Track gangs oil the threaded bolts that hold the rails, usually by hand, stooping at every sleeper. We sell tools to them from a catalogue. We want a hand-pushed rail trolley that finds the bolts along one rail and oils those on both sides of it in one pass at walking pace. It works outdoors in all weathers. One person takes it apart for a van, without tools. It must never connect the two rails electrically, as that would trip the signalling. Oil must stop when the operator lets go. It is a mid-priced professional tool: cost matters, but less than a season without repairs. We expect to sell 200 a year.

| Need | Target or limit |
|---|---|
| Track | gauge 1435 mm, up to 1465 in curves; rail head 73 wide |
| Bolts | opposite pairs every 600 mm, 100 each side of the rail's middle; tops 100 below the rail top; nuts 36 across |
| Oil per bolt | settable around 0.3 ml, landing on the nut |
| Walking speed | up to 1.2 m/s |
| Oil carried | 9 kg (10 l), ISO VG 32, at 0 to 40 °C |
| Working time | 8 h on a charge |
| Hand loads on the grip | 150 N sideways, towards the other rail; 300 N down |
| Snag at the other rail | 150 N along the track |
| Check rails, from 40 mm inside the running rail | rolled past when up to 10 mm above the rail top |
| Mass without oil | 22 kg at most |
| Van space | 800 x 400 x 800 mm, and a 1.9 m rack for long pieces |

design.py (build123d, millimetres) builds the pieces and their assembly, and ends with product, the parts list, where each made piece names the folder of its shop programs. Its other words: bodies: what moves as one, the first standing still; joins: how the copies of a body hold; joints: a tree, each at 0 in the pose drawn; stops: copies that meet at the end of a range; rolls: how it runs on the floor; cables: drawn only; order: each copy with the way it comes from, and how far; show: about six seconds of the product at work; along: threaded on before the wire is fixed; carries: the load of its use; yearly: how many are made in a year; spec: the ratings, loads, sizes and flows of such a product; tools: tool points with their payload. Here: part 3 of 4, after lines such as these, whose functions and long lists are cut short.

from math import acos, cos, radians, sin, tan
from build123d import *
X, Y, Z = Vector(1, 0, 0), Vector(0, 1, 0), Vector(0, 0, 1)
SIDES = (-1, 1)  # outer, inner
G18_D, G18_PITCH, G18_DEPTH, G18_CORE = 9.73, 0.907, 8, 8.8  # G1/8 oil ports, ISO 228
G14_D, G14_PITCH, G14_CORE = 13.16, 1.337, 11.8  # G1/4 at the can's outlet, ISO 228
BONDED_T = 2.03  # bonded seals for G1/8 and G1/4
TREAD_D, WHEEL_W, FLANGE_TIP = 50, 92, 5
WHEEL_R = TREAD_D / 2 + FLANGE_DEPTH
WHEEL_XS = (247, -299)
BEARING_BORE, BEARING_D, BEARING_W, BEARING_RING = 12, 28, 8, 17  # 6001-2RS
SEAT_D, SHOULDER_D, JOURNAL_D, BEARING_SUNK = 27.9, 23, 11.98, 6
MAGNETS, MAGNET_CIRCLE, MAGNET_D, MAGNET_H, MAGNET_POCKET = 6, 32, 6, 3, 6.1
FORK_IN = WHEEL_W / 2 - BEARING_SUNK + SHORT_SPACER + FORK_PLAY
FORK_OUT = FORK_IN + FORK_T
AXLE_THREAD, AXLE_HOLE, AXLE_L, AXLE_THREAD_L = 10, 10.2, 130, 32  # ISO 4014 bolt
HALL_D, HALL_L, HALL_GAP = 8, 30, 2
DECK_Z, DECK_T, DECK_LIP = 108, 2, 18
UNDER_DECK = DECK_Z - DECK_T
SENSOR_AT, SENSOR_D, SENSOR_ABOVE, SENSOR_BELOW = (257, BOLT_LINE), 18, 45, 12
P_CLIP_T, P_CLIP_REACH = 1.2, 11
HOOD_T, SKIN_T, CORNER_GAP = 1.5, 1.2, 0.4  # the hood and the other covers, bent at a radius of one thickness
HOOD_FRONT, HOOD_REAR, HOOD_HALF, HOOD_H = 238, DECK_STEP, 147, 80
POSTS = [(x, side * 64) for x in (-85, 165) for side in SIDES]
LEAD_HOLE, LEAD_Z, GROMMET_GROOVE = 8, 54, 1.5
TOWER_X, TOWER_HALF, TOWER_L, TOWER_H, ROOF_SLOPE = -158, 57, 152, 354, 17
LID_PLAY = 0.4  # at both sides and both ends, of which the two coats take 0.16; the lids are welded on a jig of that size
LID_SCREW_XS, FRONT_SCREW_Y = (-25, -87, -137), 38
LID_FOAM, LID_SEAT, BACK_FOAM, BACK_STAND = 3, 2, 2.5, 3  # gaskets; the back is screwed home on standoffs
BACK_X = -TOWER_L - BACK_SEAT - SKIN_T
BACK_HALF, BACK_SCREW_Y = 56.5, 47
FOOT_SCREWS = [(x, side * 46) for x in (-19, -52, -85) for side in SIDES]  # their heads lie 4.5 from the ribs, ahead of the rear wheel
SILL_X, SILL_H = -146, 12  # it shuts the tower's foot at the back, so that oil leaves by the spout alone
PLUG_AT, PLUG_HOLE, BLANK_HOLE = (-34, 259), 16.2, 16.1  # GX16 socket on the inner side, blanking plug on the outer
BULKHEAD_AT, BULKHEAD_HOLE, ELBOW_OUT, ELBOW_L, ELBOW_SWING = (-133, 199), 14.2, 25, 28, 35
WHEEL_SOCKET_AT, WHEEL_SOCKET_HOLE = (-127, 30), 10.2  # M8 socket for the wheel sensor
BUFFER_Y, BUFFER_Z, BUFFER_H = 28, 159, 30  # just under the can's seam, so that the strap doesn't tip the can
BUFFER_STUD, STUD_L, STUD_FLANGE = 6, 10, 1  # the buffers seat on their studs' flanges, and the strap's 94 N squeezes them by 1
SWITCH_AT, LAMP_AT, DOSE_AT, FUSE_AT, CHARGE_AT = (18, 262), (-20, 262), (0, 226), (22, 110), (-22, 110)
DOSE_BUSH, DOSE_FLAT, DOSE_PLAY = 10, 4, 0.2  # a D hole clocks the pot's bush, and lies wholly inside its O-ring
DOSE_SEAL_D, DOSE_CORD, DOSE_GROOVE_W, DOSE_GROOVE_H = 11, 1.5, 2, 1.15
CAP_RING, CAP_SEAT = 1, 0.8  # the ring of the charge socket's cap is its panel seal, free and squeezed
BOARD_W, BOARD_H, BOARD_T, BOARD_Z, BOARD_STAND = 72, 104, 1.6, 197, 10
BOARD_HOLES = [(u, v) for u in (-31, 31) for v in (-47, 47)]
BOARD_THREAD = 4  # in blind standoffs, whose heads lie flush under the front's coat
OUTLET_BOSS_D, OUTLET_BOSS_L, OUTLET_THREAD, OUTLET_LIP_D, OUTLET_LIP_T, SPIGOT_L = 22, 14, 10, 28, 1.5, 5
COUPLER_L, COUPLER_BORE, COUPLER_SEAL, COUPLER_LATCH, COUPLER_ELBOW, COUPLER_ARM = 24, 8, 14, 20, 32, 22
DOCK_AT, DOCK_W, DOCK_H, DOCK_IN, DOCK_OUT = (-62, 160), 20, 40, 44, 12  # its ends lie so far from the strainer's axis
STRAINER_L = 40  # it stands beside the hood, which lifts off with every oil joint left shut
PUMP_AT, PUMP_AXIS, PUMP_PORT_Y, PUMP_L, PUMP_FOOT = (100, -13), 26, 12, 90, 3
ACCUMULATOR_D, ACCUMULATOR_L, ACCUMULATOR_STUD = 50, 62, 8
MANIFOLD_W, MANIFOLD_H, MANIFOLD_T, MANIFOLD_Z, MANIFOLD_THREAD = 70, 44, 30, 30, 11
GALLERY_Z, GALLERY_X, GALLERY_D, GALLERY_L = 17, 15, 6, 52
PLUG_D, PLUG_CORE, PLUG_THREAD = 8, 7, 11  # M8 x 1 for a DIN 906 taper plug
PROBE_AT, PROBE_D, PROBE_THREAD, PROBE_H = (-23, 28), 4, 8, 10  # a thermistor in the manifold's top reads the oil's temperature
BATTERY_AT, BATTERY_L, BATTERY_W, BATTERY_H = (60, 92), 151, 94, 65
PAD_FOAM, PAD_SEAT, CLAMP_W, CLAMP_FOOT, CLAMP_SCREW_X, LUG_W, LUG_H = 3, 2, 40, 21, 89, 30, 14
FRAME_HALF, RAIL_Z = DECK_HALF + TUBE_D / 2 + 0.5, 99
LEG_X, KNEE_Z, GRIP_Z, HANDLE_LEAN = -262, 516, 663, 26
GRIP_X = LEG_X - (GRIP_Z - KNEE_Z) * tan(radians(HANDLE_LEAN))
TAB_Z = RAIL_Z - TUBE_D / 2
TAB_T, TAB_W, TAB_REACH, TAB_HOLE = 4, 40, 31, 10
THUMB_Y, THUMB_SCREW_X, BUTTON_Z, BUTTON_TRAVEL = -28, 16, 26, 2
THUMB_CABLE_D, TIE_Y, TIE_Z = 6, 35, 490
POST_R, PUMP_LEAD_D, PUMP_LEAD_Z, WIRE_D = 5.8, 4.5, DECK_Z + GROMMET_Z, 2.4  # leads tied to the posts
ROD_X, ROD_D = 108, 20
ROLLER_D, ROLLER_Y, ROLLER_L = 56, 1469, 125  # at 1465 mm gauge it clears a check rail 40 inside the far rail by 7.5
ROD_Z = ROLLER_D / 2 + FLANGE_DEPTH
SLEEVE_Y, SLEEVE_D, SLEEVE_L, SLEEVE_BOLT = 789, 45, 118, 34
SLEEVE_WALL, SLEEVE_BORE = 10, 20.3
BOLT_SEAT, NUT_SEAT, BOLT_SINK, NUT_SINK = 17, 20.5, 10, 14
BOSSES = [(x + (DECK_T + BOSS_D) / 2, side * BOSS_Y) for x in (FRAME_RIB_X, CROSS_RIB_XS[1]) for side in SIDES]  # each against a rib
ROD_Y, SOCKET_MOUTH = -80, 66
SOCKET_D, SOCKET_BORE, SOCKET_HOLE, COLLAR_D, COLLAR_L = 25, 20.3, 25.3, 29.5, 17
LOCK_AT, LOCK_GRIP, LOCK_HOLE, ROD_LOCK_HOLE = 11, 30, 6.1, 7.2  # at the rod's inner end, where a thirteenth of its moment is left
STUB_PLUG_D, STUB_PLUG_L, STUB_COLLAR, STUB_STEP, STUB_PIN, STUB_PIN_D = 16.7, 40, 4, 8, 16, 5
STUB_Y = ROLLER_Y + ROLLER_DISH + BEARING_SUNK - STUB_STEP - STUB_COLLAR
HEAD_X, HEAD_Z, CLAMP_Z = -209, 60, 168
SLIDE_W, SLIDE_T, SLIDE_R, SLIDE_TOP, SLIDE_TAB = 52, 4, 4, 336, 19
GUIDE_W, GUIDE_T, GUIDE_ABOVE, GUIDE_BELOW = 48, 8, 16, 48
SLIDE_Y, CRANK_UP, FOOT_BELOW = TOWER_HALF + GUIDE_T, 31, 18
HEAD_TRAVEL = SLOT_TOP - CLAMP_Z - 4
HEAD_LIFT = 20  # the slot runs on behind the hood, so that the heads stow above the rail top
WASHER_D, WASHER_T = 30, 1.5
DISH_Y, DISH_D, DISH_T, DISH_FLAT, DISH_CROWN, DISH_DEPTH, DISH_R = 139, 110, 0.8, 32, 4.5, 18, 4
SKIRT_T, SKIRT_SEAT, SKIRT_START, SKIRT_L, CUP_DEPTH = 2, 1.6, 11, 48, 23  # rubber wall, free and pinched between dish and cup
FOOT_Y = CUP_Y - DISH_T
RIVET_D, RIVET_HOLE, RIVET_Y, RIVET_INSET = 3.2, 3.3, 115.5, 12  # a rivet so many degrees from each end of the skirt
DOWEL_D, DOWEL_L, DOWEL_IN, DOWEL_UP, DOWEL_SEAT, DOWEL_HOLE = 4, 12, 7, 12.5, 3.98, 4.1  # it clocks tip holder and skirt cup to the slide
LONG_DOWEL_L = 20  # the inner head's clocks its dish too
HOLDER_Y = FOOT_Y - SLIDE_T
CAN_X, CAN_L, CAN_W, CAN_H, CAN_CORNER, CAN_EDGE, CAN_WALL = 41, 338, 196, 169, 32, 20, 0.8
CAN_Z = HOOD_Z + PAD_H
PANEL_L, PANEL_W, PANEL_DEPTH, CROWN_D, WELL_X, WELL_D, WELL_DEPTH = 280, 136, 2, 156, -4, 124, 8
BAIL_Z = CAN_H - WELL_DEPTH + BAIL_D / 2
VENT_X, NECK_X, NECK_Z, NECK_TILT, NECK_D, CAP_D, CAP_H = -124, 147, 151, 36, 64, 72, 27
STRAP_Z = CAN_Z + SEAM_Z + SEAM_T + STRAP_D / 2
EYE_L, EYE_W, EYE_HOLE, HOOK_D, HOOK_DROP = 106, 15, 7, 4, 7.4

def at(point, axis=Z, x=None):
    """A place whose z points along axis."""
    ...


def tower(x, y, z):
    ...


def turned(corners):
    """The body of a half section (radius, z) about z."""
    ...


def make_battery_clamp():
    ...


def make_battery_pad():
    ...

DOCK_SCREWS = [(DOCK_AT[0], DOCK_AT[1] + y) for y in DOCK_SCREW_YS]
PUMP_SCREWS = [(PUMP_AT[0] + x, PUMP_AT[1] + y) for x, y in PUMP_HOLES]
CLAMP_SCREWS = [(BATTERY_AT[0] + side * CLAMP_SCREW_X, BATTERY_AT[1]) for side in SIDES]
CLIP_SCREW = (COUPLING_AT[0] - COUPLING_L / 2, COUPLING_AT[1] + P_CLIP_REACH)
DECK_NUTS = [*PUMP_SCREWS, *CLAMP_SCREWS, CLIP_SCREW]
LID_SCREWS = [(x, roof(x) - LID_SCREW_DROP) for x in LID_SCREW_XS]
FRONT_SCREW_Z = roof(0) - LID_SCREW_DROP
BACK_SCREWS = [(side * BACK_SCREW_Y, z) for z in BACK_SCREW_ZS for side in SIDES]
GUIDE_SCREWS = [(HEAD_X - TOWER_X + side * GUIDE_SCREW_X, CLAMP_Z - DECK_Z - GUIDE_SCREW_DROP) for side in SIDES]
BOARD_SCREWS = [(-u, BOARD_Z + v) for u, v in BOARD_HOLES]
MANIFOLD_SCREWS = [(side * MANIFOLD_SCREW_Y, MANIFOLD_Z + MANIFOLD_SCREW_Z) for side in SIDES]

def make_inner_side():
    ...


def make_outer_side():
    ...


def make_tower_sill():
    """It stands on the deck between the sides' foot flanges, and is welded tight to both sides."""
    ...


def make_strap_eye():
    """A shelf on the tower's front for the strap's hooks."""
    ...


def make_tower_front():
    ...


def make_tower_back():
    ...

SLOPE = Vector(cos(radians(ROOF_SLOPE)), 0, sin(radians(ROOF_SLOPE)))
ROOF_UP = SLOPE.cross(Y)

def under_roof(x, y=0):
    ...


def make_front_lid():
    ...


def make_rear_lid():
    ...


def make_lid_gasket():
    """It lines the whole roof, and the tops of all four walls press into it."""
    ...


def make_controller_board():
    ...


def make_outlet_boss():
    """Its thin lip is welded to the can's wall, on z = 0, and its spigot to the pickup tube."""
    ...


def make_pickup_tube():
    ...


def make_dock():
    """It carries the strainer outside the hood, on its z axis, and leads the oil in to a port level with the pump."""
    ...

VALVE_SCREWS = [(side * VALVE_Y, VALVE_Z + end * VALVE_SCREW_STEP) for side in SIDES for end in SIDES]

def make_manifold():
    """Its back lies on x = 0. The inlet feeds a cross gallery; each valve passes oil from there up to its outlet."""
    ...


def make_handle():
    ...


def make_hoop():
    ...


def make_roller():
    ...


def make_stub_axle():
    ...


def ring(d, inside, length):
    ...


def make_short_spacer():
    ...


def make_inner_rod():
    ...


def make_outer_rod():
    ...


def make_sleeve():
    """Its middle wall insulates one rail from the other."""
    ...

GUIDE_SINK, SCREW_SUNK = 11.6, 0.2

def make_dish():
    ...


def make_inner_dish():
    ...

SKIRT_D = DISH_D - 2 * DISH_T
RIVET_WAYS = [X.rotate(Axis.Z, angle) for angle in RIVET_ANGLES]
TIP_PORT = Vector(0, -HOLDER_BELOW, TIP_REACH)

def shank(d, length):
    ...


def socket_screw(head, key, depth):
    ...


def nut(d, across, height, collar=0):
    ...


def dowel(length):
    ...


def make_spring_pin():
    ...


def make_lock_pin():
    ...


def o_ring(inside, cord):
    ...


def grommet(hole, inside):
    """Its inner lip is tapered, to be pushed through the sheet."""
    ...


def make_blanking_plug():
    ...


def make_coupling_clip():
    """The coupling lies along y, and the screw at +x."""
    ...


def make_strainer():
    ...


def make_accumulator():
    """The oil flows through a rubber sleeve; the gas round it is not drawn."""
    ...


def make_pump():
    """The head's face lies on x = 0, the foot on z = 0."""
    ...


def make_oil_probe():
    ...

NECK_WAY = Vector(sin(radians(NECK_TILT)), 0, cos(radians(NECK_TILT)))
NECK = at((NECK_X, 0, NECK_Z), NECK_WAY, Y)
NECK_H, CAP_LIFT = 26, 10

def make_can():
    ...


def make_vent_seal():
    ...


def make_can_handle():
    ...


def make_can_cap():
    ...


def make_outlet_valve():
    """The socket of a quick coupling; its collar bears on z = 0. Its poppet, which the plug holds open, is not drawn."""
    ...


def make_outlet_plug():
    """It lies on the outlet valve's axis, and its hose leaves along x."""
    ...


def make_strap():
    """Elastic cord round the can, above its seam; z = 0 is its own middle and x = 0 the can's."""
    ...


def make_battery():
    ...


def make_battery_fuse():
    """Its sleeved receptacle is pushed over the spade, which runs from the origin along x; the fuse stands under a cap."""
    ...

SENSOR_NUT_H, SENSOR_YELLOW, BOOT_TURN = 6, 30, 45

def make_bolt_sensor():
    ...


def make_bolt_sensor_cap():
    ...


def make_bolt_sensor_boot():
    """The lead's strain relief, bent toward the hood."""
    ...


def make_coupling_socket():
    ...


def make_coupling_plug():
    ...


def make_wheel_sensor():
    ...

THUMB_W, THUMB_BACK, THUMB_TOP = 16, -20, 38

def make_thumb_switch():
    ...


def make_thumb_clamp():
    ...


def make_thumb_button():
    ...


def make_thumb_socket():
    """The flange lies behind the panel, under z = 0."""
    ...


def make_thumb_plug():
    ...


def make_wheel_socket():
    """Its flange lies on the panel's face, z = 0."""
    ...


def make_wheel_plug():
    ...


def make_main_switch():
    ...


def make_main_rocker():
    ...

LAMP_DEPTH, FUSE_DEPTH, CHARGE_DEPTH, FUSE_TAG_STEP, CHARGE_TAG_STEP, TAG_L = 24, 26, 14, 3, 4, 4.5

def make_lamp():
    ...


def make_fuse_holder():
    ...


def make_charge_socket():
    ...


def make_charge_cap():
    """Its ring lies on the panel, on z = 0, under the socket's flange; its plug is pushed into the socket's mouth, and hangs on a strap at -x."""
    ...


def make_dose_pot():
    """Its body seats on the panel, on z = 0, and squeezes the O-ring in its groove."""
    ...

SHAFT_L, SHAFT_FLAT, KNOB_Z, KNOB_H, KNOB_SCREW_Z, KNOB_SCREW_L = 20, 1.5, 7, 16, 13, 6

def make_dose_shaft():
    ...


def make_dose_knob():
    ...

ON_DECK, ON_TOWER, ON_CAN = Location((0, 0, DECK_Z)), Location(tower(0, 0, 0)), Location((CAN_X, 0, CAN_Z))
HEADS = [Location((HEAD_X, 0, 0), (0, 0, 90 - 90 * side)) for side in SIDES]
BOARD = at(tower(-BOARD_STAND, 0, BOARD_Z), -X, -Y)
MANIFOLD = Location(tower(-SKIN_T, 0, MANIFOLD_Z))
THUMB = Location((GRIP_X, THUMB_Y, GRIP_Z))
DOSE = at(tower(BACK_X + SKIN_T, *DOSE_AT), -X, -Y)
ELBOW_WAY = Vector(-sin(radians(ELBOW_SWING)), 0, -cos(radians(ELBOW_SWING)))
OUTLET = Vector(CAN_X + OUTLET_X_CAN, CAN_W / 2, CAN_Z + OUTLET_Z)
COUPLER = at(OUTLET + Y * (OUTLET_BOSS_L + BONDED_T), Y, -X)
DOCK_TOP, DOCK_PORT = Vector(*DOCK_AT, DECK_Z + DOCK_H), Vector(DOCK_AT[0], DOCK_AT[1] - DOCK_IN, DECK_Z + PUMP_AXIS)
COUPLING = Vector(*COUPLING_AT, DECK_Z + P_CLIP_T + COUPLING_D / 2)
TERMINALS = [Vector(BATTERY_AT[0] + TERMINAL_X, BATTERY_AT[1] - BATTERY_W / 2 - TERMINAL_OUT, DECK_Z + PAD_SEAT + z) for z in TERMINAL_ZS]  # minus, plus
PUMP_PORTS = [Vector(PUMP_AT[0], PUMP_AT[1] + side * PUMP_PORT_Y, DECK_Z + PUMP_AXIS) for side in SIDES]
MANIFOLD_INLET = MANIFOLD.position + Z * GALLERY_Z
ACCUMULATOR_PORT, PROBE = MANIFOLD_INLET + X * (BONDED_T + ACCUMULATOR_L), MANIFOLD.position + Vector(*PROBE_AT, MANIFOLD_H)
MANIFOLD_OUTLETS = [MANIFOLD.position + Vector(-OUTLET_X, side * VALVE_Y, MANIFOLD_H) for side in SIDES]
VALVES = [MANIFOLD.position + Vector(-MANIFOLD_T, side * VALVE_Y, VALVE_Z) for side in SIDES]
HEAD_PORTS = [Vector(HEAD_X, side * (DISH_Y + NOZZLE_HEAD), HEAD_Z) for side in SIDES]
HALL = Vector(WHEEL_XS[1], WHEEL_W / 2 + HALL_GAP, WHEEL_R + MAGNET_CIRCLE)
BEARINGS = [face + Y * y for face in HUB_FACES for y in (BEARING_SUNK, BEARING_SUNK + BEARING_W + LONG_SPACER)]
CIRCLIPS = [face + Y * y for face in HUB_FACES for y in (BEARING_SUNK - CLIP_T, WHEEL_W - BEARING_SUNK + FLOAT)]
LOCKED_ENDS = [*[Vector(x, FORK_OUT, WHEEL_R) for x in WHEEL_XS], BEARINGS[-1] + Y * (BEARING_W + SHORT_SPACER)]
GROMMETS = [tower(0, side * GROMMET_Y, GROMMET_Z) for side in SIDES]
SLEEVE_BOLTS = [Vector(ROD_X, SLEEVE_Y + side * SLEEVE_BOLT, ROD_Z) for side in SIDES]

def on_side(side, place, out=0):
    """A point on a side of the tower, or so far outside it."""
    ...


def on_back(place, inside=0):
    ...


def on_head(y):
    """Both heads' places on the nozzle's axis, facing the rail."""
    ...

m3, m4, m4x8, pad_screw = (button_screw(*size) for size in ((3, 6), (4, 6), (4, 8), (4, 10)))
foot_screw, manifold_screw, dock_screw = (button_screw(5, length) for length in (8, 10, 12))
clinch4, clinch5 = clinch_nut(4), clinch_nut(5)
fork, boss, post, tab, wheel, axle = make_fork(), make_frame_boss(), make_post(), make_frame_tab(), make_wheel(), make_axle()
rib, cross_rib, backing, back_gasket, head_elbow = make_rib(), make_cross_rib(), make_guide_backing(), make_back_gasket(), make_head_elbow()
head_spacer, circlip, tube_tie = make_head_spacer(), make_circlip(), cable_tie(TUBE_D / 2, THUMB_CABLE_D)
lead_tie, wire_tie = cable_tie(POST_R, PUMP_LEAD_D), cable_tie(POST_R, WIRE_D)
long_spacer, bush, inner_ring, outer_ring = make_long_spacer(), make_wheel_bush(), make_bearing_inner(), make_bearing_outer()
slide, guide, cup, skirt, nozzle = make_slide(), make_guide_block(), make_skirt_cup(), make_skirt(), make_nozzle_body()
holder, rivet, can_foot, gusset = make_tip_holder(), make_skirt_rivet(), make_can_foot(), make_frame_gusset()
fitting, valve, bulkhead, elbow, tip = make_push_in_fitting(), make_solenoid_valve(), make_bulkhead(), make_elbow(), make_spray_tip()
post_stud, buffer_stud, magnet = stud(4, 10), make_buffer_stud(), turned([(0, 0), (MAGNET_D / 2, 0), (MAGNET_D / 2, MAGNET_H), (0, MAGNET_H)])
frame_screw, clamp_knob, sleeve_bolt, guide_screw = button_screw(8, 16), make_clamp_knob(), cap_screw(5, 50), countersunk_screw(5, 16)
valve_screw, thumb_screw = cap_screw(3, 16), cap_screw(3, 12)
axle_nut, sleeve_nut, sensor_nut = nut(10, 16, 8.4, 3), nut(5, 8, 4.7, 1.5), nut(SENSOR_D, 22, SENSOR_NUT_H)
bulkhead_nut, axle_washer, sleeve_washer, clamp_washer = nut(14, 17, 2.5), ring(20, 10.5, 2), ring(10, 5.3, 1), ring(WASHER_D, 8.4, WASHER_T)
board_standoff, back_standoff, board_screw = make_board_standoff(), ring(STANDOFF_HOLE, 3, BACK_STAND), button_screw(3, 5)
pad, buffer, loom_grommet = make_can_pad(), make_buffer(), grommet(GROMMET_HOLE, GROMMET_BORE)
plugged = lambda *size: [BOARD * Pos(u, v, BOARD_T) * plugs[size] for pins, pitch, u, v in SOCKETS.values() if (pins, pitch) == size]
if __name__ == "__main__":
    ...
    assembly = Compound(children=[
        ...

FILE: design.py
        at((HOOD_FRONT, SENSOR_AT[1], DECK_Z + LEAD_Z), X) * grommet(LEAD_HOLE, 5),  # Lead grommet-1
        *[at((x, y, PUMP_LEAD_Z), Z, -Y) * lead_tie for x, y in POSTS[::2]],  # Lead tie
        *[at((*POSTS[1], p.Z), Z, -Y) * wire_tie for p in TERMINALS],  # Wire tie

        *[at((x, 0, WHEEL_R), Y, Z) * wheel for x in WHEEL_XS],  # Wheel
        *[at((WHEEL_XS[1], WHEEL_W / 2 - MAGNET_H, WHEEL_R), Y, Z) * Rot(0, 0, 360 * k / MAGNETS) * Pos(MAGNET_CIRCLE, 0) * magnet for k in range(MAGNETS)],  # Magnet
        *[at(p, Y) * inner_ring for p in BEARINGS],  # Bearing inner
        *[at(p, Y) * outer_ring for p in BEARINGS],  # Bearing outer
        *[at(p, Y) * circlip for p in CIRCLIPS],  # Circlip
        *[at(p + Y * BEARING_W, Y) * long_spacer for p in BEARINGS[::2]],  # Long spacer
        *[at((x, side * (WHEEL_W / 2 - BEARING_SUNK), WHEEL_R), -Y * side) * bush for x in WHEEL_XS for side in SIDES],  # Wheel bush
        at(LOCKED_ENDS[2], -Y) * make_short_spacer(),  # Short spacer-1
        *[at((x, -FORK_OUT, WHEEL_R), -Y, X) * axle for x in WHEEL_XS],  # Axle
        *[at(p, Y) * axle_washer for p in LOCKED_ENDS],  # Axle washer
        *[at(p + Y * 2, Y, X) * axle_nut for p in LOCKED_ENDS],  # Axle nut
        at(HALL, Y) * make_wheel_sensor(),  # Wheel sensor-1
        at((HALL.X, FORK_OUT, HALL.Z), Y, X) * nut(HALL_D, 13, 4),  # Wheel sensor nut-1
        at((ROD_X, ROD_Y, ROD_Z), Y, X) * make_inner_rod(),  # Inner rod-1
        at((ROD_X, SLEEVE_Y + SLEEVE_WALL / 2, ROD_Z), Y, X) * make_outer_rod(),  # Outer rod-1
        at((ROD_X, SLEEVE_Y, ROD_Z), Y, X) * make_sleeve(),  # Sleeve-1
        *[at(p + X * BOLT_SEAT, X) * sleeve_bolt for p in SLEEVE_BOLTS],  # Sleeve bolt
        *[at(p - X * NUT_SEAT, -X) * sleeve_washer for p in SLEEVE_BOLTS],  # Sleeve washer
        *[at(p - X * (NUT_SEAT + 1), -X) * sleeve_nut for p in SLEEVE_BOLTS],  # Sleeve nut
        at((ROD_X, STUB_Y, ROD_Z), Y, X) * make_stub_axle(),  # Stub axle-1
        at((ROD_X - ROD_D / 2, STUB_Y - STUB_PIN, ROD_Z), X, Z) * make_spring_pin(),  # Spring pin-1
        at((ROD_X, ROLLER_Y, ROD_Z), Y, X) * make_roller(),  # Roller-1
        at((ROD_X + COLLAR_D / 2, ROD_Y + LOCK_AT, ROD_Z), X, Z) * make_lock_pin(),  # Lock pin-1
        Location() * make_handle(),  # Handle-1
        Location() * make_hoop(),  # Hoop-1
        *[Location((x, y, TAB_Z - TAB_T), (0, 0, 0 if y > 0 else 180)) * tab for x, y in BOSSES],  # Frame tab
        *[at((x, y, TAB_Z - TAB_T), -Z) * frame_screw for x, y in BOSSES],  # Frame screw
        THUMB * make_thumb_switch(),  # Thumb switch-1
        THUMB * make_thumb_clamp(),  # Thumb clamp-1
        THUMB * at((THUMB_BACK, 0, BUTTON_Z), -X) * make_thumb_button(),  # Thumb button-1
        *[THUMB * at((side * THUMB_SCREW_X, 0, -4.5), -Z) * thumb_screw for side in SIDES],  # Thumb screw
        at((GRIP_X, TIE_Y, GRIP_Z), Y, -Z) * tube_tie,  # White tie-1
        at((LEG_X, FRAME_HALF, TIE_Z), Z, X) * tube_tie,  # Black tie-1
        ON_TOWER * make_outer_side(),  # Outer side-1
        ON_TOWER * make_inner_side(),  # Inner side-1
        ON_TOWER * make_tower_front(),  # Tower front-1
        Pos(tower(SILL_X, 0, 0)) * make_tower_sill(),  # Tower sill-1
        *[head * at((0, TOWER_HALF - SKIN_T, CLAMP_Z), -Y, X) * backing for head in HEADS],  # Guide backing
        Pos(TOWER_X, 0, STRAP_Z - (HOOK_DROP + DECK_T) / 2) * make_strap_eye(),  # Strap eye-1
        Pos(tower(BACK_X, 0, 0)) * make_tower_back(),  # Tower back-1
        *[Pos(tower(BACK_X + SKIN_T, side * BACK_SCREW_Y, 0)) * back_gasket for side in SIDES],  # Back gasket
        ON_TOWER * make_front_lid(),  # Front lid-1
        ON_TOWER * make_rear_lid(),  # Rear lid-1
        ON_TOWER * at(under_roof(BACK_X / 2 - LID_SEAT * SLOPE.Z), -ROOF_UP, SLOPE) * make_lid_gasket(),  # Lid gasket-1
        *[at(on_side(side, p, -SKIN_T), -Y * side) * clinch4 for side in SIDES for p in LID_SCREWS],  # Lid nut
        *[at(tower(-SKIN_T, side * FRONT_SCREW_Y, FRONT_SCREW_Z), -X) * clinch4 for side in SIDES],  # Lid nut
        *[at(on_side(side, p, LID_PLAY + SKIN_T), Y * side) * m4 for side in SIDES for p in LID_SCREWS],  # Lid screw
        *[at(tower(LID_PLAY + SKIN_T, side * FRONT_SCREW_Y, FRONT_SCREW_Z), X) * m4 for side in SIDES],  # Lid screw
        *[at(tower(SKIN_T - TOWER_L, y, z), -X) * back_standoff for y, z in BACK_SCREWS],  # Back standoff
        *[at(on_back(p, -(LID_PLAY + SKIN_T) * (p in BACK_SCREWS[-2:])), -X) * m3 for p in BACK_SCREWS],  # Back screw
        *[Pos(tower(x, y, SKIN_T)) * clinch5 for x, y in FOOT_SCREWS],  # Foot nut
        *[at(tower(x, y, -DECK_T), -Z) * foot_screw for x, y in FOOT_SCREWS],  # Foot screw
        *[at(on_side(side, p, -SKIN_T - DECK_T), -Y * side) * clinch5 for side in SIDES for p in GUIDE_SCREWS],  # Guide nut
        *[at(on_side(side, p, GUIDE_T - SCREW_SUNK), Y * side) * guide_screw for side in SIDES for p in GUIDE_SCREWS],  # Guide screw
        *[at(tower(0, side * BUFFER_Y, BUFFER_Z), X) * buffer_stud for side in SIDES],  # Buffer stud
        *[at(tower(STUD_FLANGE, side * BUFFER_Y, BUFFER_Z), X) * buffer for side in SIDES],  # Buffer
        *[at(p, X) * loom_grommet for p in GROMMETS],  # Loom grommet
        *[at(tower(0, y, z), -X) * board_standoff for y, z in BOARD_SCREWS],  # Board standoff
        BOARD * make_controller_board(),  # Controller board-1
        *[BOARD * Pos(u, v, BOARD_T) * board_screw for u, v in BOARD_HOLES],  # Board screw
        *plugged(2, 5),  # Battery plug
        *plugged(2, 3.96),  # Power plug
        *plugged(2, 3),  # Pump plug
        *plugged(3, 3.96),  # Panel plug
        *plugged(2, 2.5),  # Output plug
        *plugged(2, 2),  # Lamp plug
        *plugged(3, 2.5),  # Sensor plug
        MANIFOLD * make_manifold(),  # Manifold-1
        *[at(tower(0, y, z), X) * manifold_screw for y, z in MANIFOLD_SCREWS],  # Manifold screw
        at(MANIFOLD_INLET, X) * ring(15.88, 10.37, BONDED_T),  # Accumulator seal-1
        at(MANIFOLD_INLET + X * BONDED_T, X, Z) * make_accumulator(),  # Accumulator-1
        Pos(PROBE) * make_oil_probe(),  # Oil probe-1
        MANIFOLD * at((-GALLERY_X, MANIFOLD_W / 2, GALLERY_Z), Y) * socket_screw(turned([*shank(PLUG_D, 8), (0, 0)]), 4, 4),  # Gallery plug-1
        *[at(p, -X, -Y) * valve for p in VALVES],  # Solenoid valve
        *[MANIFOLD * at((-MANIFOLD_T - 10, y, z), -X) * valve_screw for y, z in VALVE_SCREWS],  # Valve screw
        at(DOCK_PORT, -Y) * fitting,  # Fitting
        *[at(p, -X, Z) * fitting for p in PUMP_PORTS],  # Fitting
        at(ACCUMULATOR_PORT, X) * fitting,  # Fitting
        *[Pos(p) * fitting for p in MANIFOLD_OUTLETS],  # Fitting
        *[at(on_side(side, BULKHEAD_AT), Y * side, X) * bulkhead for side in SIDES],  # Bulkhead
        *[at(on_side(side, BULKHEAD_AT), Y * side, ELBOW_WAY) * elbow for side in SIDES],  # Elbow
        *[at(on_side(side, BULKHEAD_AT, -SKIN_T), -Y * side, Z) * bulkhead_nut for side in SIDES],  # Bulkhead nut
        at(on_side(-1, PLUG_AT), -Y) * make_blanking_plug(),  # Blanking plug-1
        at(on_side(1, PLUG_AT, -SKIN_T), Y, X) * make_thumb_socket(),  # Thumb socket-1
        at(on_side(1, PLUG_AT), Y) * nut(16, 18, 2),  # Thumb socket nut-1
        at(on_side(1, PLUG_AT, -SKIN_T), Y) * make_thumb_plug(),  # Thumb plug-1
        at(on_side(1, WHEEL_SOCKET_AT), Y) * make_wheel_socket(),  # Wheel socket-1
        at(on_side(1, WHEEL_SOCKET_AT, -SKIN_T), -Y) * nut(10, 12, 2.5),  # Wheel socket nut-1
        at(on_side(1, WHEEL_SOCKET_AT), Y) * make_wheel_plug(),  # Wheel plug-1
        at(on_back(SWITCH_AT), -X, -Y) * make_main_switch(),  # Main switch-1
        at(on_back(SWITCH_AT), -X, -Y) * make_main_rocker(),  # Main rocker-1
        at(on_back(LAMP_AT), -X, -Y) * make_lamp(),  # Lamp-1
        at(on_back(LAMP_AT, SKIN_T), X) * nut(12, 15, 2.5),  # Lamp nut-1
        at(on_back(FUSE_AT), -X, -Y) * make_fuse_holder(),  # Fuse holder-1
        at(on_back(FUSE_AT, SKIN_T), X) * nut(12, 14, 2),  # Fuse nut-1
        at(on_back(CHARGE_AT, -CAP_SEAT), -X, Z) * make_charge_socket(),  # Charge socket-1
        at(on_back(CHARGE_AT), -X, Z) * make_charge_cap(),  # Charge cap-1
        at(on_back(CHARGE_AT, SKIN_T), X) * nut(12, 14, 4.3),  # Charge nut-1
        DOSE * make_dose_pot(),  # Dose pot-1
        DOSE * make_dose_shaft(),  # Dose shaft-1
        DOSE * Pos(0, 0, DOSE_CORD / 2 - DOSE_GROOVE_H) * o_ring(DOSE_SEAL_D, DOSE_CORD),  # Dose seal-1
        at(on_back(DOSE_AT), -X) * nut(DOSE_BUSH, 12, 2.5),  # Dose nut-1
        DOSE * make_dose_knob(),  # Dose knob-1
        DOSE * at((0, -SHAFT_FLAT - KNOB_SCREW_L, KNOB_SCREW_Z), -Y) * socket_screw(turned([*shank(3, KNOB_SCREW_L), (0, 0)]), 1.5, 2),  # Knob screw-1
        Pos(*DOCK_AT, DECK_Z) * make_dock(),  # Dock-1
        *[at((x, y, UNDER_DECK), -Z) * dock_screw for x, y in DOCK_SCREWS],  # Dock screw
        Pos(DOCK_TOP) * make_strainer(),  # Strainer-1
        Pos(DOCK_TOP + Z * STRAINER_L) * head_elbow,  # Strainer elbow-1
        Pos(*PUMP_AT, DECK_Z) * make_pump(),  # Pump-1
        *[Pos(x, y, DECK_Z + PUMP_FOOT) * m4x8 for x, y in PUMP_SCREWS],  # Pump screw
        Pos(*BATTERY_AT, DECK_Z) * make_battery_pad(),  # Battery pad-1
        Pos(*BATTERY_AT, DECK_Z + PAD_SEAT) * make_battery(),  # Battery-1
        Pos(*BATTERY_AT, DECK_Z) * make_battery_clamp(),  # Battery clamp-1
        *[Pos(x, y, DECK_Z + SKIN_T) * m4 for x, y in CLAMP_SCREWS],  # Battery screw
        Pos(TERMINALS[1]) * make_battery_fuse(),  # Battery fuse-1
        Pos(*SENSOR_AT, DECK_Z) * make_bolt_sensor(),  # Bolt sensor-1
        Pos(*SENSOR_AT, DECK_Z) * make_bolt_sensor_cap(),  # Bolt sensor cap-1
        Pos(*SENSOR_AT, DECK_Z) * make_bolt_sensor_boot(),  # Bolt sensor boot-1
        *[at((*SENSOR_AT, z), way, Y) * sensor_nut for z, way in ((DECK_Z, Z), (UNDER_DECK, -Z))],  # Bolt sensor nut
        at(COUPLING, X) * make_coupling_socket(),  # Coupling socket-1
        at(COUPLING, X) * make_coupling_plug(),  # Coupling plug-1
        at((CLIP_SCREW[0], COUPLING.Y, DECK_Z), Z, Y) * make_coupling_clip(),  # Coupling clip-1
        Pos(*CLIP_SCREW, DECK_Z + 2 * P_CLIP_T + 0.2) * m4x8,  # Clip screw-1
        *[head * at((0, TOWER_HALF, CLAMP_Z), Y, -X) * guide for head in HEADS],  # Guide block
        *[head * Pos(0, SLIDE_Y, HEAD_Z) * slide for head in HEADS],  # Slide
        *[head * at((0, SLIDE_Y + SLIDE_T, CLAMP_Z), Y) * clamp_washer for head in HEADS],  # Clamp washer
        *[head * at((0, SLIDE_Y + SLIDE_T + WASHER_T, CLAMP_Z), Y) * clamp_knob for head in HEADS],  # Clamp knob
        on_head(DISH_Y - DISH_T)[0] * make_dish(),  # Dish-1
        on_head(DISH_Y - DISH_T)[1] * make_inner_dish(),  # Inner dish-1
        *[place * head_spacer for place in on_head(DISH_Y - DISH_T)],  # Head spacer
        *[place * cup for place in on_head(FOOT_Y)],  # Skirt cup
        *[place * skirt for place in on_head(DISH_Y - SKIRT_START)],  # Skirt
        *[place * at(way * SKIRT_D / 2, way) * rivet for place in on_head(RIVET_Y) for way in RIVET_WAYS],  # Skirt rivet
        *[place * nozzle for place in on_head(DISH_Y)],  # Nozzle body
        *[at(p, Y * side, -X) * head_elbow for side, p in zip(SIDES, HEAD_PORTS)],  # Head elbow
        *[place * holder for place in on_head(HOLDER_Y)],  # Tip holder
        on_head(HOLDER_Y)[0] * Pos(0, DOWEL_UP, DOWEL_IN - DOWEL_L) * dowel(DOWEL_L),  # Holder dowel-1
        on_head(HOLDER_Y)[1] * Pos(0, DOWEL_UP, DOWEL_IN - LONG_DOWEL_L) * dowel(LONG_DOWEL_L),  # Long dowel-1
        *[place * at(TIP_PORT, -Y, X) * tip for place in on_head(HOLDER_Y)],  # Spray tip
        ON_CAN * make_can(),  # Can-1
        ON_CAN * Pos(VENT_X, 0, CAN_H) * make_vent_seal(),  # Vent seal-1
        ON_CAN * Pos(WELL_X, 0, BAIL_Z) * make_can_handle(),  # Can handle-1
        ON_CAN * NECK * Pos(0, 0, CAP_LIFT) * make_can_cap(),  # Can cap-1
        *[Pos(x, y, CAN_Z) * can_foot for x, y in POSTS],  # Can foot
        at(OUTLET, Y) * make_outlet_boss(),  # Outlet boss-1
        Pos(OUTLET) * make_pickup_tube(),  # Pickup tube-1
        COUPLER * Pos(0, 0, -BONDED_T) * ring(20.57, 13.74, BONDED_T),  # Bonded seal-1
        COUPLER * make_outlet_valve(),  # Outlet valve-1
        COUPLER * make_outlet_plug(),  # Outlet plug-1
        COUPLER * Pos(0, 0, COUPLER_SEAL) * o_ring(5.5, 1.5),  # Outlet seal-1
        Pos(CAN_X, 0, STRAP_Z) * make_strap(),  # Strap-1
    ])


# ---------------------------------------------------------------- the product

def copies(name, *numbers):
    return [f"{name}-{n}" for n in numbers]


def every(name, count):
    return copies(name, *range(1, count + 1))


def xyz(point):
    return [round(c, 3) for c in Vector(point)]


def thread(male, d, pitch, start, end):
    return {"male": male, "d": d, "pitch": pitch, "from": xyz(start), "to": xyz(end)}


def screwed(male, d, pitch, z0, z1):
    return thread(male, d, pitch, Z * z0, Z * z1)


def made(folder, material, finish, *threads, **more):
    return {"folder": folder, "material": material, "finish": finish, **({"threads": list(threads)} if threads else {}), **more}


def bought(name, material, finish, grams, *threads, **more):
    return {"bought": name, "material": material, "finish": finish, "grams": grams, **({"threads": list(threads)} if threads else {}), **more}


def put(names, way=None, travel=None, **more):
    names = [names] if isinstance(names, str) else names
    return {"put": names, **({"from": xyz(way), "travel": travel} if way else {}), **more}


def led(names, *moves):
    return put(names, path=[xyz(move) for move in moves])


def group(name, *steps):
    return {"group": name, "steps": list(steps)}


def course(corners, r, body="frame"):
    """Points and directions along straight runs whose corners are rounded to r."""
    points = [Vector(c) for c in corners]
    ways = [(b - a).normalized() for a, b in zip(points, points[1:])]
    marks = [(points[0], ways[0])]
    for corner, before, after in zip(points[1:], ways, ways[1:]):
        reach = r * tan(radians(before.get_angle(after)) / 2)
        marks += [(corner - before * reach, before), (corner + after * reach, after)]
    return [[body, xyz(p), xyz(way)] for p, way in [*marks, (points[-1], ways[-1])]]


def draped(points, first_way, last_way, body="frame"):
    """Points and directions along a line that hangs free."""
    points = [Vector(p) for p in points]
    ways = [first_way, *[((b - a).normalized() + (c - b).normalized()).normalized() for a, b, c in zip(points, points[1:], points[2:])], last_way]
    return [[body, xyz(p), xyz(way)] for p, way in zip(points, ways)]


def cable(d, finish, *corners, r=None):
    return {"d": d, "finish": finish, "through": course(corners, r or 3.3 * d)}


ORANGE, STEEL, SHEET, STAINLESS, ALUMINIUM = "#f4581c paint", "mild steel S235", "steel DC01", "stainless steel 304", "aluminium 6061-T6"
COVER_SHEET = "aluminium 5052-H32"
PLATE = "structural steel S355"
ROD_STEEL = "alloy steel 42CrMo4"
BRIGHT, BLACK, RUBBER, NICKEL = "polished stainless steel", "black plastic", "black rubber", "nickel"
HOSE, RED_WIRE, BLACK_WIRE, GREY_LEAD = "#8a6a48 plastic", "red plastic", "black plastic", "#c8c4c0 plastic"
CAN = "oil can 10 l, stainless, with folding handle, screw cap and vent, ordered with a 14 mm hole in its side"
BEARING = "ball bearing 6001-2RS, 12 x 28 x 8, with two NBR lip seals, greased for life"
SWIVEL_ELBOW = "push-in swivel elbow G1/8, 8 mm hose, with NBR seal"
THUMB_SWITCH = "handlebar push button 12 V 5 A, normally open, for 20 mm tube"
BULKHEAD = "push-in bulkhead elbow, 8 mm hose, M14 x 1"
BOLT_SENSOR = "photoelectric sensor M18 x 1, background suppression, 30 to 300 mm, 5 V 20 mA, NPN"  # set to 200: bolts, but no sleepers
ROCKER = "round rocker switch, hole 20, on-off, 10 A, splash-proof"
POT = "sealed rotary potentiometer 16 mm, IP67, 10k linear, D shaft 20 with shaft seal, M10 bush with flat"
LAMP = "sealed panel indicator lamp 12 mm, IP67, with NBR panel seal, LED, 12 V DC, green"
CHARGE_SOCKET = "sealed DC panel socket 5.5 x 2.5, IP67, M12 x 1, 5 A, with nut and tethered sealing cap"
SIDE_NAMES = ("outer", "inner")

PIECES = {
    "Deck": made("deck", PLATE, ORANGE),
    "Fork": made("fork", PLATE, ORANGE, thread(False, HALL_D, 1, (0, FORK_OUT, HALL.Z - UNDER_DECK), (0, FORK_IN, HALL.Z - UNDER_DECK))),
    "Rib": made("rib", PLATE, ORANGE),
    "Cross rib": made("cross_rib", PLATE, ORANGE),
    "Frame rib": made("frame_rib", PLATE, ORANGE),
    "Frame gusset": made("frame_gusset", PLATE, ORANGE),
    "Hanger": made("hanger", PLATE, ORANGE),
    "Socket": made("socket", PLATE, ORANGE),
    "Drain spout": made("drain_spout", STEEL, ORANGE),
    "Frame boss": made("frame_boss", STEEL, ORANGE),
    "Hood": made("hood", COVER_SHEET, ORANGE),
    "Post": made("post", ALUMINIUM, "aluminium"),
    "Battery clamp": made("battery_clamp", SHEET, "zinc steel"),
    "Battery pad": made("battery_pad", "foam", "black foam"),
    "Outer side": made("outer_side", SHEET, ORANGE),
    "Inner side": made("inner_side", SHEET, ORANGE),
    "Tower front": made("tower_front", SHEET, ORANGE),
    "Tower sill": made("tower_sill", SHEET, ORANGE),
    "Guide backing": made("guide_backing", PLATE, ORANGE),
    "Strap eye": made("strap_eye", PLATE, ORANGE),
    "Tower back": made("tower_back", COVER_SHEET, ORANGE),
    "Front lid": made("front_lid", COVER_SHEET, ORANGE),
    "Rear lid": made("rear_lid", COVER_SHEET, ORANGE),
    "Back gasket": made("back_gasket", "foam", "black foam"),
    "Lid gasket": made("lid_gasket", "foam", "black foam"),
    "Controller board": made("controller_board", "FR4", "green plastic"),
    "Can foot": made("can_foot", STAINLESS, "stainless steel"),
    "Outlet boss": made("outlet_boss", STAINLESS, "stainless steel"),
    "Pickup tube": made("pickup_tube", STAINLESS, "stainless steel"),
    "Dock": made("dock", ALUMINIUM, "aluminium"),
    "Manifold": made("manifold", ALUMINIUM, "aluminium"),
    "Handle": made("handle", STAINLESS, BRIGHT),
    "Hoop": made("hoop", STAINLESS, BRIGHT),
    "Frame tab": made("frame_tab", STAINLESS, BRIGHT),
    "Wheel": made("wheel", "PA6", "#2b2a2a plastic"),
    "Roller": made("roller", "PA6", "#4a4845 plastic"),
    "Wheel bush": made("wheel_bush", STAINLESS, "stainless steel"),
    "Stub axle": made("stub_axle", STAINLESS, "stainless steel"),
    "Long spacer": made("long_spacer", STAINLESS, "stainless steel"),
    "Short spacer": made("short_spacer", STAINLESS, "stainless steel"),
    "Inner rod": made("inner_rod", ROD_STEEL, "#1c2128 paint"),
    "Outer rod": made("outer_rod", ROD_STEEL, "#1c2128 paint"),
    "Sleeve": made("sleeve", "PA6", "#ead292 plastic"),
    "Slide": made("slide", STAINLESS, BRIGHT),
    "Guide block": made("guide_block", STEEL, "zinc steel"),
    "Dish": made("dish", STAINLESS, "stainless steel"),
    "Inner dish": made("inner_dish", STAINLESS, "stainless steel"),
    "Head spacer": made("head_spacer", STAINLESS, "stainless steel"),
    "Skirt cup": made("skirt_cup", STAINLESS, "stainless steel"),
    "Skirt": made("skirt", "rubber NBR", RUBBER),
    "Nozzle body": made("nozzle_body", "brass C360", NICKEL),
    "Tip holder": made("tip_holder", ALUMINIUM, "aluminium"),
    **{name: {"bought": size, **({"finish": "stainless steel"} if size.startswith("ISO") else {})} for size, names in {
        "CLINCH M4": ("Deck nut", "Lid nut"), "CLINCH M5": ("Foot nut", "Guide nut"), "STUD M4x10": ("Post stud",),
        "STANDOFF M3x3": ("Back standoff",), "ISO7380 M3x5": ("Board screw",), "ISO7380 M3x6": ("Back screw",),
        "ISO7380 M4x6": ("Lid screw", "Battery screw"), "ISO7380 M4x8": ("Pump screw", "Clip screw"),
        "ISO7380 M4x10": ("Pad screw",), "ISO7380 M5x8": ("Foot screw",), "ISO7380 M5x10": ("Manifold screw",), "ISO7380 M5x12": ("Dock screw",),
        "ISO7380 M8x16": ("Frame screw",), "ISO10642 M5x16": ("Guide screw",), "ISO4762 M3x12": ("Thumb screw",), "ISO4762 M3x16": ("Valve screw",),
        "ISO4762 M5x50": ("Sleeve bolt",), "ISO4026 M3x6": ("Knob screw",), "ISO2338 4x12": ("Holder dowel",),
        "ISO7040 M10": ("Axle nut",), "ISO7089 M10": ("Axle washer",), "ISO7040 M5": ("Sleeve nut",), "ISO7089 M5": ("Sleeve washer",),
        "ISO4035 M8x1": ("Wheel sensor nut",), "ISO2338 4x20": ("Long dowel",),
        "MAGNET 6x3": ("Magnet",)}.items() for name in names},
    "Bearing inner": bought(BEARING, "bearing steel 100Cr6", "steel", 6),
    "Bearing outer": bought(BEARING, "bearing steel 100Cr6", "steel", 16),
    "Axle": bought("hexagon bolt ISO 4014 M10 x 130, stainless A2-70", STAINLESS, "stainless steel", 91,
                   screwed(True, AXLE_THREAD, 1.5, AXLE_THREAD_L - AXLE_L, -AXLE_L)),

    "Board standoff": bought("clinch standoff M3, 10 long, closed end, round head, steel", STEEL, ORANGE, 0.94,
                             screwed(False, 3, 0.5, BOARD_STAND, BOARD_STAND - BOARD_THREAD)),
    "Buffer stud": bought("weld stud M6 x 10, ISO 13918 PT, steel 4.8, copper plated", STEEL, "copper", 1.9, screwed(True, BUFFER_STUD, 1, STUD_FLANGE, STUD_L)),
    "Skirt rivet": bought("blind rivet 3.2 x 6, dome head, stainless A2, grip 1.5 to 3.5", STAINLESS, "stainless steel", 0.6, set=True),
    "Clamp washer": bought("large or penny washer M8, 30 x 1.5", STAINLESS, "stainless steel", 8),
    "Clamp knob": bought("star knob 40, glass-filled nylon, with stainless stud M8 x 16", "PA6-GF30", BLACK, 25, screwed(True, 8, 1.25, 0, -16)),
    "Circlip": bought("bore circlip DIN 472 28 x 1.2, groove 29.4 x 1.3", "spring steel", "blackened steel", 1.8),
    "Gallery plug": bought("taper screw plug DIN906 M8x1, steel, hexagon socket 4", STEEL, "blackened steel", 2.5, screwed(True, PLUG_D, 1, 0, -8)),
    "Spring pin": bought("slotted spring pin ISO 8752 5 x 20, heavy duty", "spring steel", "blackened steel", 2),
    "Lock pin": bought("ball lock pin 6 x 30, T handle, stainless", STAINLESS, "stainless steel", 16),
    "Can pad": bought("rubber foot 20 x 10 with steel washer, for M4", "rubber NBR", RUBBER, 4),
    "Buffer": bought("rubber stop 20 x 30 with M6 tapped plate", "rubber NBR", RUBBER, 16, screwed(False, BUFFER_STUD, 1, 0, 11)),
    "Lead grommet": bought("rubber grommet for an 8 mm hole, 8 x 5, 1.5 mm panel", "rubber", RUBBER, 0.5, flexible=True),
    "Loom grommet": bought("rubber grommet for a 20 mm hole, 20 x 15, 1.5 mm panel", "rubber NBR", RUBBER, 1.9, flexible=True),
    "Blanking plug": bought("hole plug 16 mm, domed head 20, panel 0.8 to 3.2", "PA6", BLACK, 1),
    "White tie": bought("cable tie 3.6 x 140, nylon, natural", "PA6", "white plastic", 0.6, flexible=True),
    "Black tie": bought("cable tie 3.6 x 140, nylon, black", "PA6", BLACK, 0.6, flexible=True),
    **{name: bought("cable tie 3.6 x 140, nylon, cut short", "PA6", BLACK, 0.4, flexible=True) for name in ("Lead tie", "Wire tie")},
    "Coupling clip": bought("nylon P-clip 6 mm, 10 wide, M4, black", "PA6", BLACK, 0.65, flexible=True),
    "Strap": bought("elastic cord 12 mm with wire hooks, 780 long", "rubber", RUBBER, 130),  # drawn stretched by a quarter, with about 100 N
    "Can": bought(CAN, STAINLESS, BRIGHT, 1700, thread(True, NECK_D, 3, NECK.position + NECK_WAY * 6, NECK.position + NECK_WAY * NECK_H)),
    "Vent seal": bought(CAN, "rubber NBR", RUBBER, 1),
    "Can handle": bought(CAN, STAINLESS, BRIGHT, 40),
    "Can cap": bought(CAN, STAINLESS, BRIGHT, 90, screwed(False, NECK_D, 3, 0, NECK_H - CAP_LIFT)),
    "Outlet valve": bought("quick coupling socket G1/4, self-closing, with thumb latch, NBR", "brass C360", NICKEL, 45,
                           screwed(True, G14_D, G14_PITCH, 0, -OUTLET_THREAD)),
    "Outlet plug": bought("quick coupling plug, elbow, self-closing, push-in for 8 mm hose", "acetal (POM)", BLACK, 6),
    "Bonded seal": bought("bonded seal G 1/4, 13.74 x 20.57 x 2.03, nitrile, 400 bar", STEEL, "zinc steel", 2.1),  # its lip is not drawn
    "Accumulator seal": bought("bonded seal G 1/8, 10.37 x 15.88 x 2.03, nitrile, 400 bar", STEEL, "zinc steel", 1.3),  # its lip is not drawn
    "Outlet seal": bought("O-ring 5.5 x 1.5, NBR", "rubber NBR", RUBBER, 0.05),
    "Strainer": bought("in-line oil strainer G1/8, 100 mesh, with screw cap and NBR seals", "brass C360", "brass", 55,
                       screwed(True, G18_D, G18_PITCH, 0, -6), screwed(False, G18_D, G18_PITCH, STRAINER_L, STRAINER_L - G18_DEPTH)),
    "Accumulator": bought("in-line accumulator 0.05 l, G1/8, 10 bar, NBR sleeve, precharged to 2.5 bar", "PA6-GF30", BLACK, 100,
                          screwed(True, G18_D, G18_PITCH, 0, -ACCUMULATOR_STUD), screwed(False, G18_D, G18_PITCH, ACCUMULATOR_L, ACCUMULATOR_L - G18_DEPTH)),
    "Pump": bought("diaphragm pump 12 V 9 W, 0.4 l/min at 4 bar, continuous duty, self-priming, NBR, with bypass", "PA6-GF30", BLACK, 240,
                   *[thread(False, G18_D, G18_PITCH, (0, side * PUMP_PORT_Y, PUMP_AXIS), (G18_DEPTH, side * PUMP_PORT_Y, PUMP_AXIS)) for side in SIDES]),
    "Solenoid valve": bought("solenoid valve 2/2, normally closed, 12 V 4.8 W, seat 2.5, ports 4, 3 ms response, sub-base with NBR seals", "PA6-GF30", BLACK, 85),
    "Oil probe": bought("screw-in NTC temperature sensor M4, 10k, with screened lead", "brass C360", NICKEL, 3, screwed(True, PROBE_D, 0.7, 0, -6)),
    "Fitting": bought("push-in fitting G1/8, 8 mm hose, with NBR seal", "brass C360", NICKEL, 16.7, screwed(True, G18_D, G18_PITCH, 0, -6)),
    **{name: bought(SWIVEL_ELBOW, "PBT-GF30", "#34343a plastic", 14, screwed(True, G18_D, G18_PITCH, 0, -6)) for name in ("Head elbow", "Strainer elbow")},
    "Bulkhead": bought(BULKHEAD, "brass C360", NICKEL, 18, screwed(True, 14, 1, 0, -14)),
    "Elbow": bought(BULKHEAD, "PBT-GF30", BLACK, 6),
    "Bulkhead nut": bought("panel nut M14 x 1", "brass C360", NICKEL, 2, screwed(False, 14, 1, 0, 2.5)),
    "Spray tip": bought("spray tip M6, 1.6 mm, solid jet, with 0.7 bar drip-stop valve", "brass C360", "brass", 8, screwed(True, 6, 1, 0, -6)),
    "Battery": bought("LiFePO4 battery 12.8 V 10 Ah, with protection board and thermistor", "ABS", "dark grey plastic", 1200),
    "Battery fuse": bought("sealed blade fuse holder on a 6.3 mm receptacle, with 10 A fuse, 32 V", "PA6", BLACK, 10),
    "Bolt sensor": bought(BOLT_SENSOR, "PBT-GF30", "#e0b23a plastic", 25, screwed(True, SENSOR_D, 1, -SENSOR_BELOW, SENSOR_YELLOW)),
    "Bolt sensor cap": bought(BOLT_SENSOR, "PC", "#d8d4cc plastic", 5),
    "Bolt sensor boot": bought(BOLT_SENSOR, "PVC", BLACK, 0.5),
    "Coupling socket": bought("circular cable socket M5, 3 pins, straight, 60 V, 1 A", "PA6", BLACK, 2, screwed(False, 5, 0.5, 0, -5)),
    "Coupling plug": bought("circular cable plug M5, 3 pins, straight, 60 V, 1 A", "PA6", BLACK, 2, screwed(True, 5, 0.5, 0, -4)),
    "Bolt sensor nut": bought("sensor nut M18 x 1", "PA6", BLACK, 2, screwed(False, SENSOR_D, 1, 0, SENSOR_NUT_H)),
    "Wheel sensor": bought("Hall sensor M8 x 1, 5 V 10 mA, NPN", "brass C360", NICKEL, 12, screwed(True, HALL_D, 1, 0, HALL_L - 3)),
    "Thumb switch": bought(THUMB_SWITCH, "PA6", BLACK, 28,
                           *[thread(False, 3, 0.5, (side * THUMB_SCREW_X, 0, 0.5), (side * THUMB_SCREW_X, 0, 8)) for side in SIDES]),
    "Thumb button": bought(THUMB_SWITCH, "PA6", BLACK, 2),
    "Thumb clamp": bought("half clamp of the handlebar button, for 20 mm tube", "PA6", BLACK, 4),
    "Thumb socket": bought("GX aviation connector, 16 mm panel socket, 2 pins, 125 V, 7 A", "zinc", NICKEL, 11.7, screwed(True, 16, 1, 0, 11.5)),
    "Thumb socket nut": bought("panel nut M16 x 1", "brass C360", NICKEL, 1.3, screwed(False, 16, 1, 0, 2)),
    "Thumb plug": bought("GX aviation plug GX16-2, 2 contacts, 7 mm cable, 200 V, 7 A", "zinc", NICKEL, 23, screwed(False, 16, 1, 4.5, 11.5)),
    "Wheel socket": bought("circular connector M8 A, 3 pins, panel, front mount, 60 V, 3 A", "brass C360", NICKEL, 6.2,
                           screwed(True, 10, 0.75, 0, -12), screwed(False, 8, 1, 3, -4)),
    "Wheel socket nut": bought("panel nut M10 x 0.75", "brass C360", NICKEL, 1, screwed(False, 10, 0.75, 0, 2.5)),
    "Wheel plug": bought("sealed sensor cable plug M8 x 1, 3 pins, straight, 60 V, 3 A", "PA6", BLACK, 6, screwed(True, 8, 1, 3, -3.5)),
    "Main switch": bought(ROCKER, "PA6", BLACK, 4),
    "Main rocker": bought(ROCKER, "PA6", "red plastic", 1),
    "Lamp": bought(LAMP, "brass C360", NICKEL, 12.5, screwed(True, 12, 1, 0, -22)),
    "Lamp nut": bought(LAMP, "brass C360", NICKEL, 1.7, screwed(False, 12, 1, 0, 2.5)),
    "Fuse holder": bought("sealed panel fuse holder M12 x 1, IP67, with NBR seals and 5 x 20 fuse, 5 A slow", "bakelite", BLACK, 7, screwed(True, 12, 1, 0, -12)),
    "Fuse nut": bought("panel nut M12 x 1", "brass C360", NICKEL, 0.9, screwed(False, 12, 1, 0, 2)),
    "Charge socket": bought(CHARGE_SOCKET, "PA6-GF30", BLACK, 2.6, screwed(True, 12, 1, 0, -CHARGE_DEPTH)),
    "Charge cap": bought(CHARGE_SOCKET, "rubber NBR", RUBBER, 0.9),
    "Charge nut": bought(CHARGE_SOCKET, "brass C360", NICKEL, 2.1, screwed(False, 12, 1, 0, 4.3)),
    "Dose pot": bought(POT, "zinc", "zinc steel", 9, screwed(True, DOSE_BUSH, 0.75, 0, 7)),
    "Dose seal": bought("O-ring 11 x 1.5, NBR", "rubber NBR", RUBBER, 0.09),
    "Dose shaft": bought(POT, ALUMINIUM, "aluminium", 1.6),
    "Dose knob": bought("fluted aluminium knob 20 x 16 for a 6 mm shaft, tapped M3", ALUMINIUM, "black paint", 11.3,
                        thread(False, 3, 0.5, (0, -10, KNOB_SCREW_Z), (0, -3, KNOB_SCREW_Z))),
    "Dose nut": bought("panel nut M10 x 0.75", "brass C360", NICKEL, 1, screwed(False, DOSE_BUSH, 0.75, 0, 2.5)),
    "Battery plug": bought("JST NV socket and plug, 2 pins, 10 A", "PA6", "white plastic", 1.8),
    "Pump plug": bought("Molex Micro-Fit 3.0 socket and plug, 2 pins, 5 A", "PA6", BLACK, 1.2),
    "Power plug": bought("JST VH socket and plug, 2 pins, 10 A", "PA6", "white plastic", 1.5),
    "Panel plug": bought("JST VH socket and plug, 3 pins, 10 A", "PA6", "white plastic", 2.2),
    "Output plug": bought("JST XH socket and plug, 2 pins, 3 A", "PA6", "white plastic", 0.5),
    "Lamp plug": bought("JST PH socket and plug, 2 pins, 2 A", "PA6", "white plastic", 0.3),
    "Sensor plug": bought("JST XH socket and plug, 3 pins, 3 A", "PA6", "white plastic", 0.7),
}

DISHES, DOWELS = ("Dish-1", "Inner dish-1"), ("Holder dowel-1", "Long dowel-1")
HEAD_PIECES = [[f"{name}-{n}" for name in ("Slide", "Head spacer", "Skirt cup", "Skirt", "Nozzle body", "Tip holder", "Spray tip", "Head elbow")]
               + [DISHES[n - 1], DOWELS[n - 1], *copies("Skirt rivet", 2 * n - 1, 2 * n)] for n in (1, 2)]
SIDE_PANELS = ("Outer side-1", "Inner side-1")
SIDE_NUTS = [{"Lid nut": (3 * k + 1, 3 * k + 2, 3 * k + 3), "Back standoff": (k + 1, k + 3, k + 5), "Foot nut": (k + 1, k + 3, k + 5)} for k in (0, 1)]
BOARD_PLUGS = ["Battery plug-1", "Power plug-1", "Pump plug-1", "Panel plug-1", *every("Output plug", 2), "Lamp plug-1", *every("Sensor plug", 4)]
HUBS = ("Wheel-1", "Wheel-2", "Roller-1")
HUB_PIECES = [[hub, *copies("Bearing outer", 2 * k + 1, 2 * k + 2), *copies("Circlip", 2 * k + 1, 2 * k + 2)] for k, hub in enumerate(HUBS)]


def joined(names, to, how):
    return [[name, to, how] for name in names]


JOINS = [
    # MIG fillets of 2 under the deck, stitched on both sides of the ribs; spot welds and stud welds in the tower;
    # TIG on the spout, the sill, the strap eye, the roof, the stainless frame and the can
    *joined([*every("Fork", 2), *every("Rib", 2), "Frame rib-1", *every("Frame gusset", 2), *every("Cross rib", 2), "Hanger-1", *every("Frame boss", 4),
             "Drain spout-1"], "Deck-1", "weld"),
    *joined(["Socket-1", *every("Cross rib", 2)], "Hanger-1", "weld"),
    *[join for to in (*every("Fork", 2), "Hanger-1", "Frame rib-1", *every("Cross rib", 2)) for join in joined(every("Rib", 2), to, "weld")],
    *[join for n in (1, 2) for join in joined([f"Rib-{n}", f"Frame boss-{n}"], f"Frame gusset-{n}", "weld")],
    *joined(copies("Frame boss", 3, 4), "Cross rib-2", "weld"),
    ["Rear lid-1", "Front lid-1", "weld"],
    *joined(["Outlet boss-1", *every("Can foot", 4)], "Can-1", "weld"), ["Pickup tube-1", "Outlet boss-1", "weld"],
    *joined([*SIDE_PANELS, "Strap eye-1", *every("Buffer stud", 2)], "Tower front-1", "weld"), *joined(SIDE_PANELS, "Tower sill-1", "weld"),
    *[[f"Guide backing-{n}", panel, "weld"] for n, panel in zip((1, 2), SIDE_PANELS)],
    *joined(["Hoop-1", *copies("Frame tab", 1, 2)], "Handle-1", "weld"), *joined(copies("Frame tab", 3, 4), "Hoop-1", "weld"),
    *joined([*every("Deck nut", len(DECK_NUTS)), *every("Post stud", 4)], "Deck-1", "press"),
    *[join for panel, nuts in zip(SIDE_PANELS, SIDE_NUTS) for name, numbers in nuts.items() for join in joined(copies(name, *numbers), panel, "press")],
    *joined([*copies("Lid nut", 7, 8), *every("Board standoff", 4)], "Tower front-1", "press"),
    *[join for n in (1, 2) for join in joined(copies("Guide nut", 2 * n - 1, 2 * n), f"Guide backing-{n}", "press")],
    *[join for hub, *parts in HUB_PIECES for join in joined(parts[:2], hub, "press") + joined(parts[2:], hub, "snap")],
    *joined(every("Magnet", MAGNETS), "Wheel-2", "glue"), *[[f"Wheel bush-{n}", f"Bearing inner-{n}", "press"] for n in range(1, 5)],
    *[[pin, f"Tip holder-{n}", "press"] for n, pin in enumerate(DOWELS, 1)], ["Battery fuse-1", "Battery-1", "press"],
    *joined(["Stub axle-1", "Outer rod-1"], "Spring pin-1", "press"),
    *[join for n in (1, 2) for join in joined(copies("Skirt rivet", 2 * n - 1, 2 * n), f"Skirt cup-{n}", "stake")],
    ["Lock pin-1", "Socket-1", "snap"],  # its balls lock behind the collar until its button is pressed
    ["Outlet plug-1", "Outlet valve-1", "snap"],  # the latch holds it until its tab is pressed
    ["Lead grommet-1", "Hood-1", "snap"], *joined(every("Loom grommet", 2), "Tower front-1", "snap"),
    ["Blanking plug-1", "Outer side-1", "snap"], ["Main switch-1", "Tower back-1", "snap"],
    *joined(every("Back gasket", 2), "Tower back-1", "glue"), *joined(["Front lid-1", "Rear lid-1"], "Lid gasket-1", "glue"),
    ["Battery pad-1", "Deck-1", "glue"], *joined(BOARD_PLUGS, "Controller board-1", "solder"),
    ["Coupling socket-1", "Coupling clip-1", "clamp"],
    ["Thumb switch-1", "Handle-1", "clamp"], ["Thumb clamp-1", "Handle-1", "clamp"], *joined(["White tie-1", "Black tie-1"], "Handle-1", "tie"),
    ["Lead tie-1", "Post-1", "tie"], ["Lead tie-2", "Post-3", "tie"], *joined(every("Wire tie", 2), "Post-2", "tie"),
    *[["Can-1", pad, "rests"] for pad in every("Can pad", 4)],
    *joined(["Can-1", "Strap eye-1"], "Strap-1", "tie"),  # its open hooks sit in the eye; stretched, it pulls the can against the buffers
]

JOINTS = [
    *[{"name": name, "type": "hinge", "on": "frame", "moves": name, "at": xyz(centre), "axis": [0, 1, 0]}
      for name, centre in zip(("front wheel", "rear wheel", "roller"), BEARINGS[::2])],
    *[joint for n, side, name in zip((1, 2), SIDES, SIDE_NAMES) for joint in (
        {"name": f"{name} clamp", "type": "screw", "on": "frame", "moves": f"{name} clamp", "at": [HEAD_X, side * SLIDE_Y, CLAMP_Z],
         "axis": [0, side, 0], "pitch": 1.25, "range": [0, 360 * 10], "comes_out": True},
        {"name": f"{name} head", "type": "slide", "on": "frame", "moves": f"{name} head", "at": [HEAD_X, side * SLIDE_Y, CLAMP_Z],
         "axis": [0, 0, -1], "range": [-HEAD_LIFT, HEAD_TRAVEL], "after": {f"{name} clamp": 180}, "holds_by": [f"Clamp washer-{n}", f"Slide-{n}"],
         "lifted": True})],
    {"name": "button", "type": "slide", "on": "frame", "moves": "button", "at": xyz(THUMB.position + Vector(THUMB_BACK, 0, BUTTON_Z)),
     "axis": [1, 0, 0], "range": [0, BUTTON_TRAVEL], "holds_by": "hand"},  # the switch's own spring returns it
    {"name": "rocker", "type": "hinge", "on": "frame", "moves": "rocker", "at": xyz(on_back(SWITCH_AT)), "axis": [0, 1, 0], "range": [0, 20],
     "holds_by": ["Main switch-1", "Main rocker-1"]},
    {"name": "dose", "type": "hinge", "on": "frame", "moves": "dose", "at": xyz(on_back(DOSE_AT)), "axis": [1, 0, 0], "range": [-150, 150],
     "holds_by": ["Dose pot-1", "Dose shaft-1"]},
    {"name": "can handle", "type": "hinge", "on": "frame", "moves": "can handle", "at": [CAN_X + WELL_X, 0, CAN_Z + BAIL_Z], "axis": [-1, 0, 0],
     "range": [0, 180], "holds_by": "hand"},
    {"name": "can cap", "type": "screw", "on": "frame", "moves": "can cap", "at": xyz((ON_CAN * NECK).position), "axis": xyz(NECK_WAY),
     "pitch": 3, "range": [0, 360 * 6], "comes_out": True},
]


def bearing_steps(k):
    first, second = (copies("Bearing inner", n) + copies("Bearing outer", n) for n in (2 * k + 1, 2 * k + 2))
    return [put(HUBS[k]), put(first, -Y, 30), put(f"Circlip-{2 * k + 1}", -Y, 30), put(f"Long spacer-{k + 1}", Y, 140),
            put(second, Y, 70), put(f"Circlip-{2 * k + 2}", Y, 70)]


def wheel_steps(k):
    return [*bearing_steps(k), *[put(f"Wheel bush-{2 * k + n}", Y * side, 30) for n, side in zip((1, 2), SIDES)]]


def side_steps(k):
    inward, nuts = -Y * SIDES[k], SIDE_NUTS[k]
    return [put(SIDE_PANELS[k]), *[put(copies(name, *nuts[name]), way, 30) for name, way in (("Lid nut", inward), ("Back standoff", X), ("Foot nut", Z))],
            group(f"{SIDE_NAMES[k]} backing", put(f"Guide backing-{k + 1}"), put(copies("Guide nut", 2 * k + 1, 2 * k + 2), inward, 20)),
            put(f"@{SIDE_NAMES[k]} backing", inward, 30)]
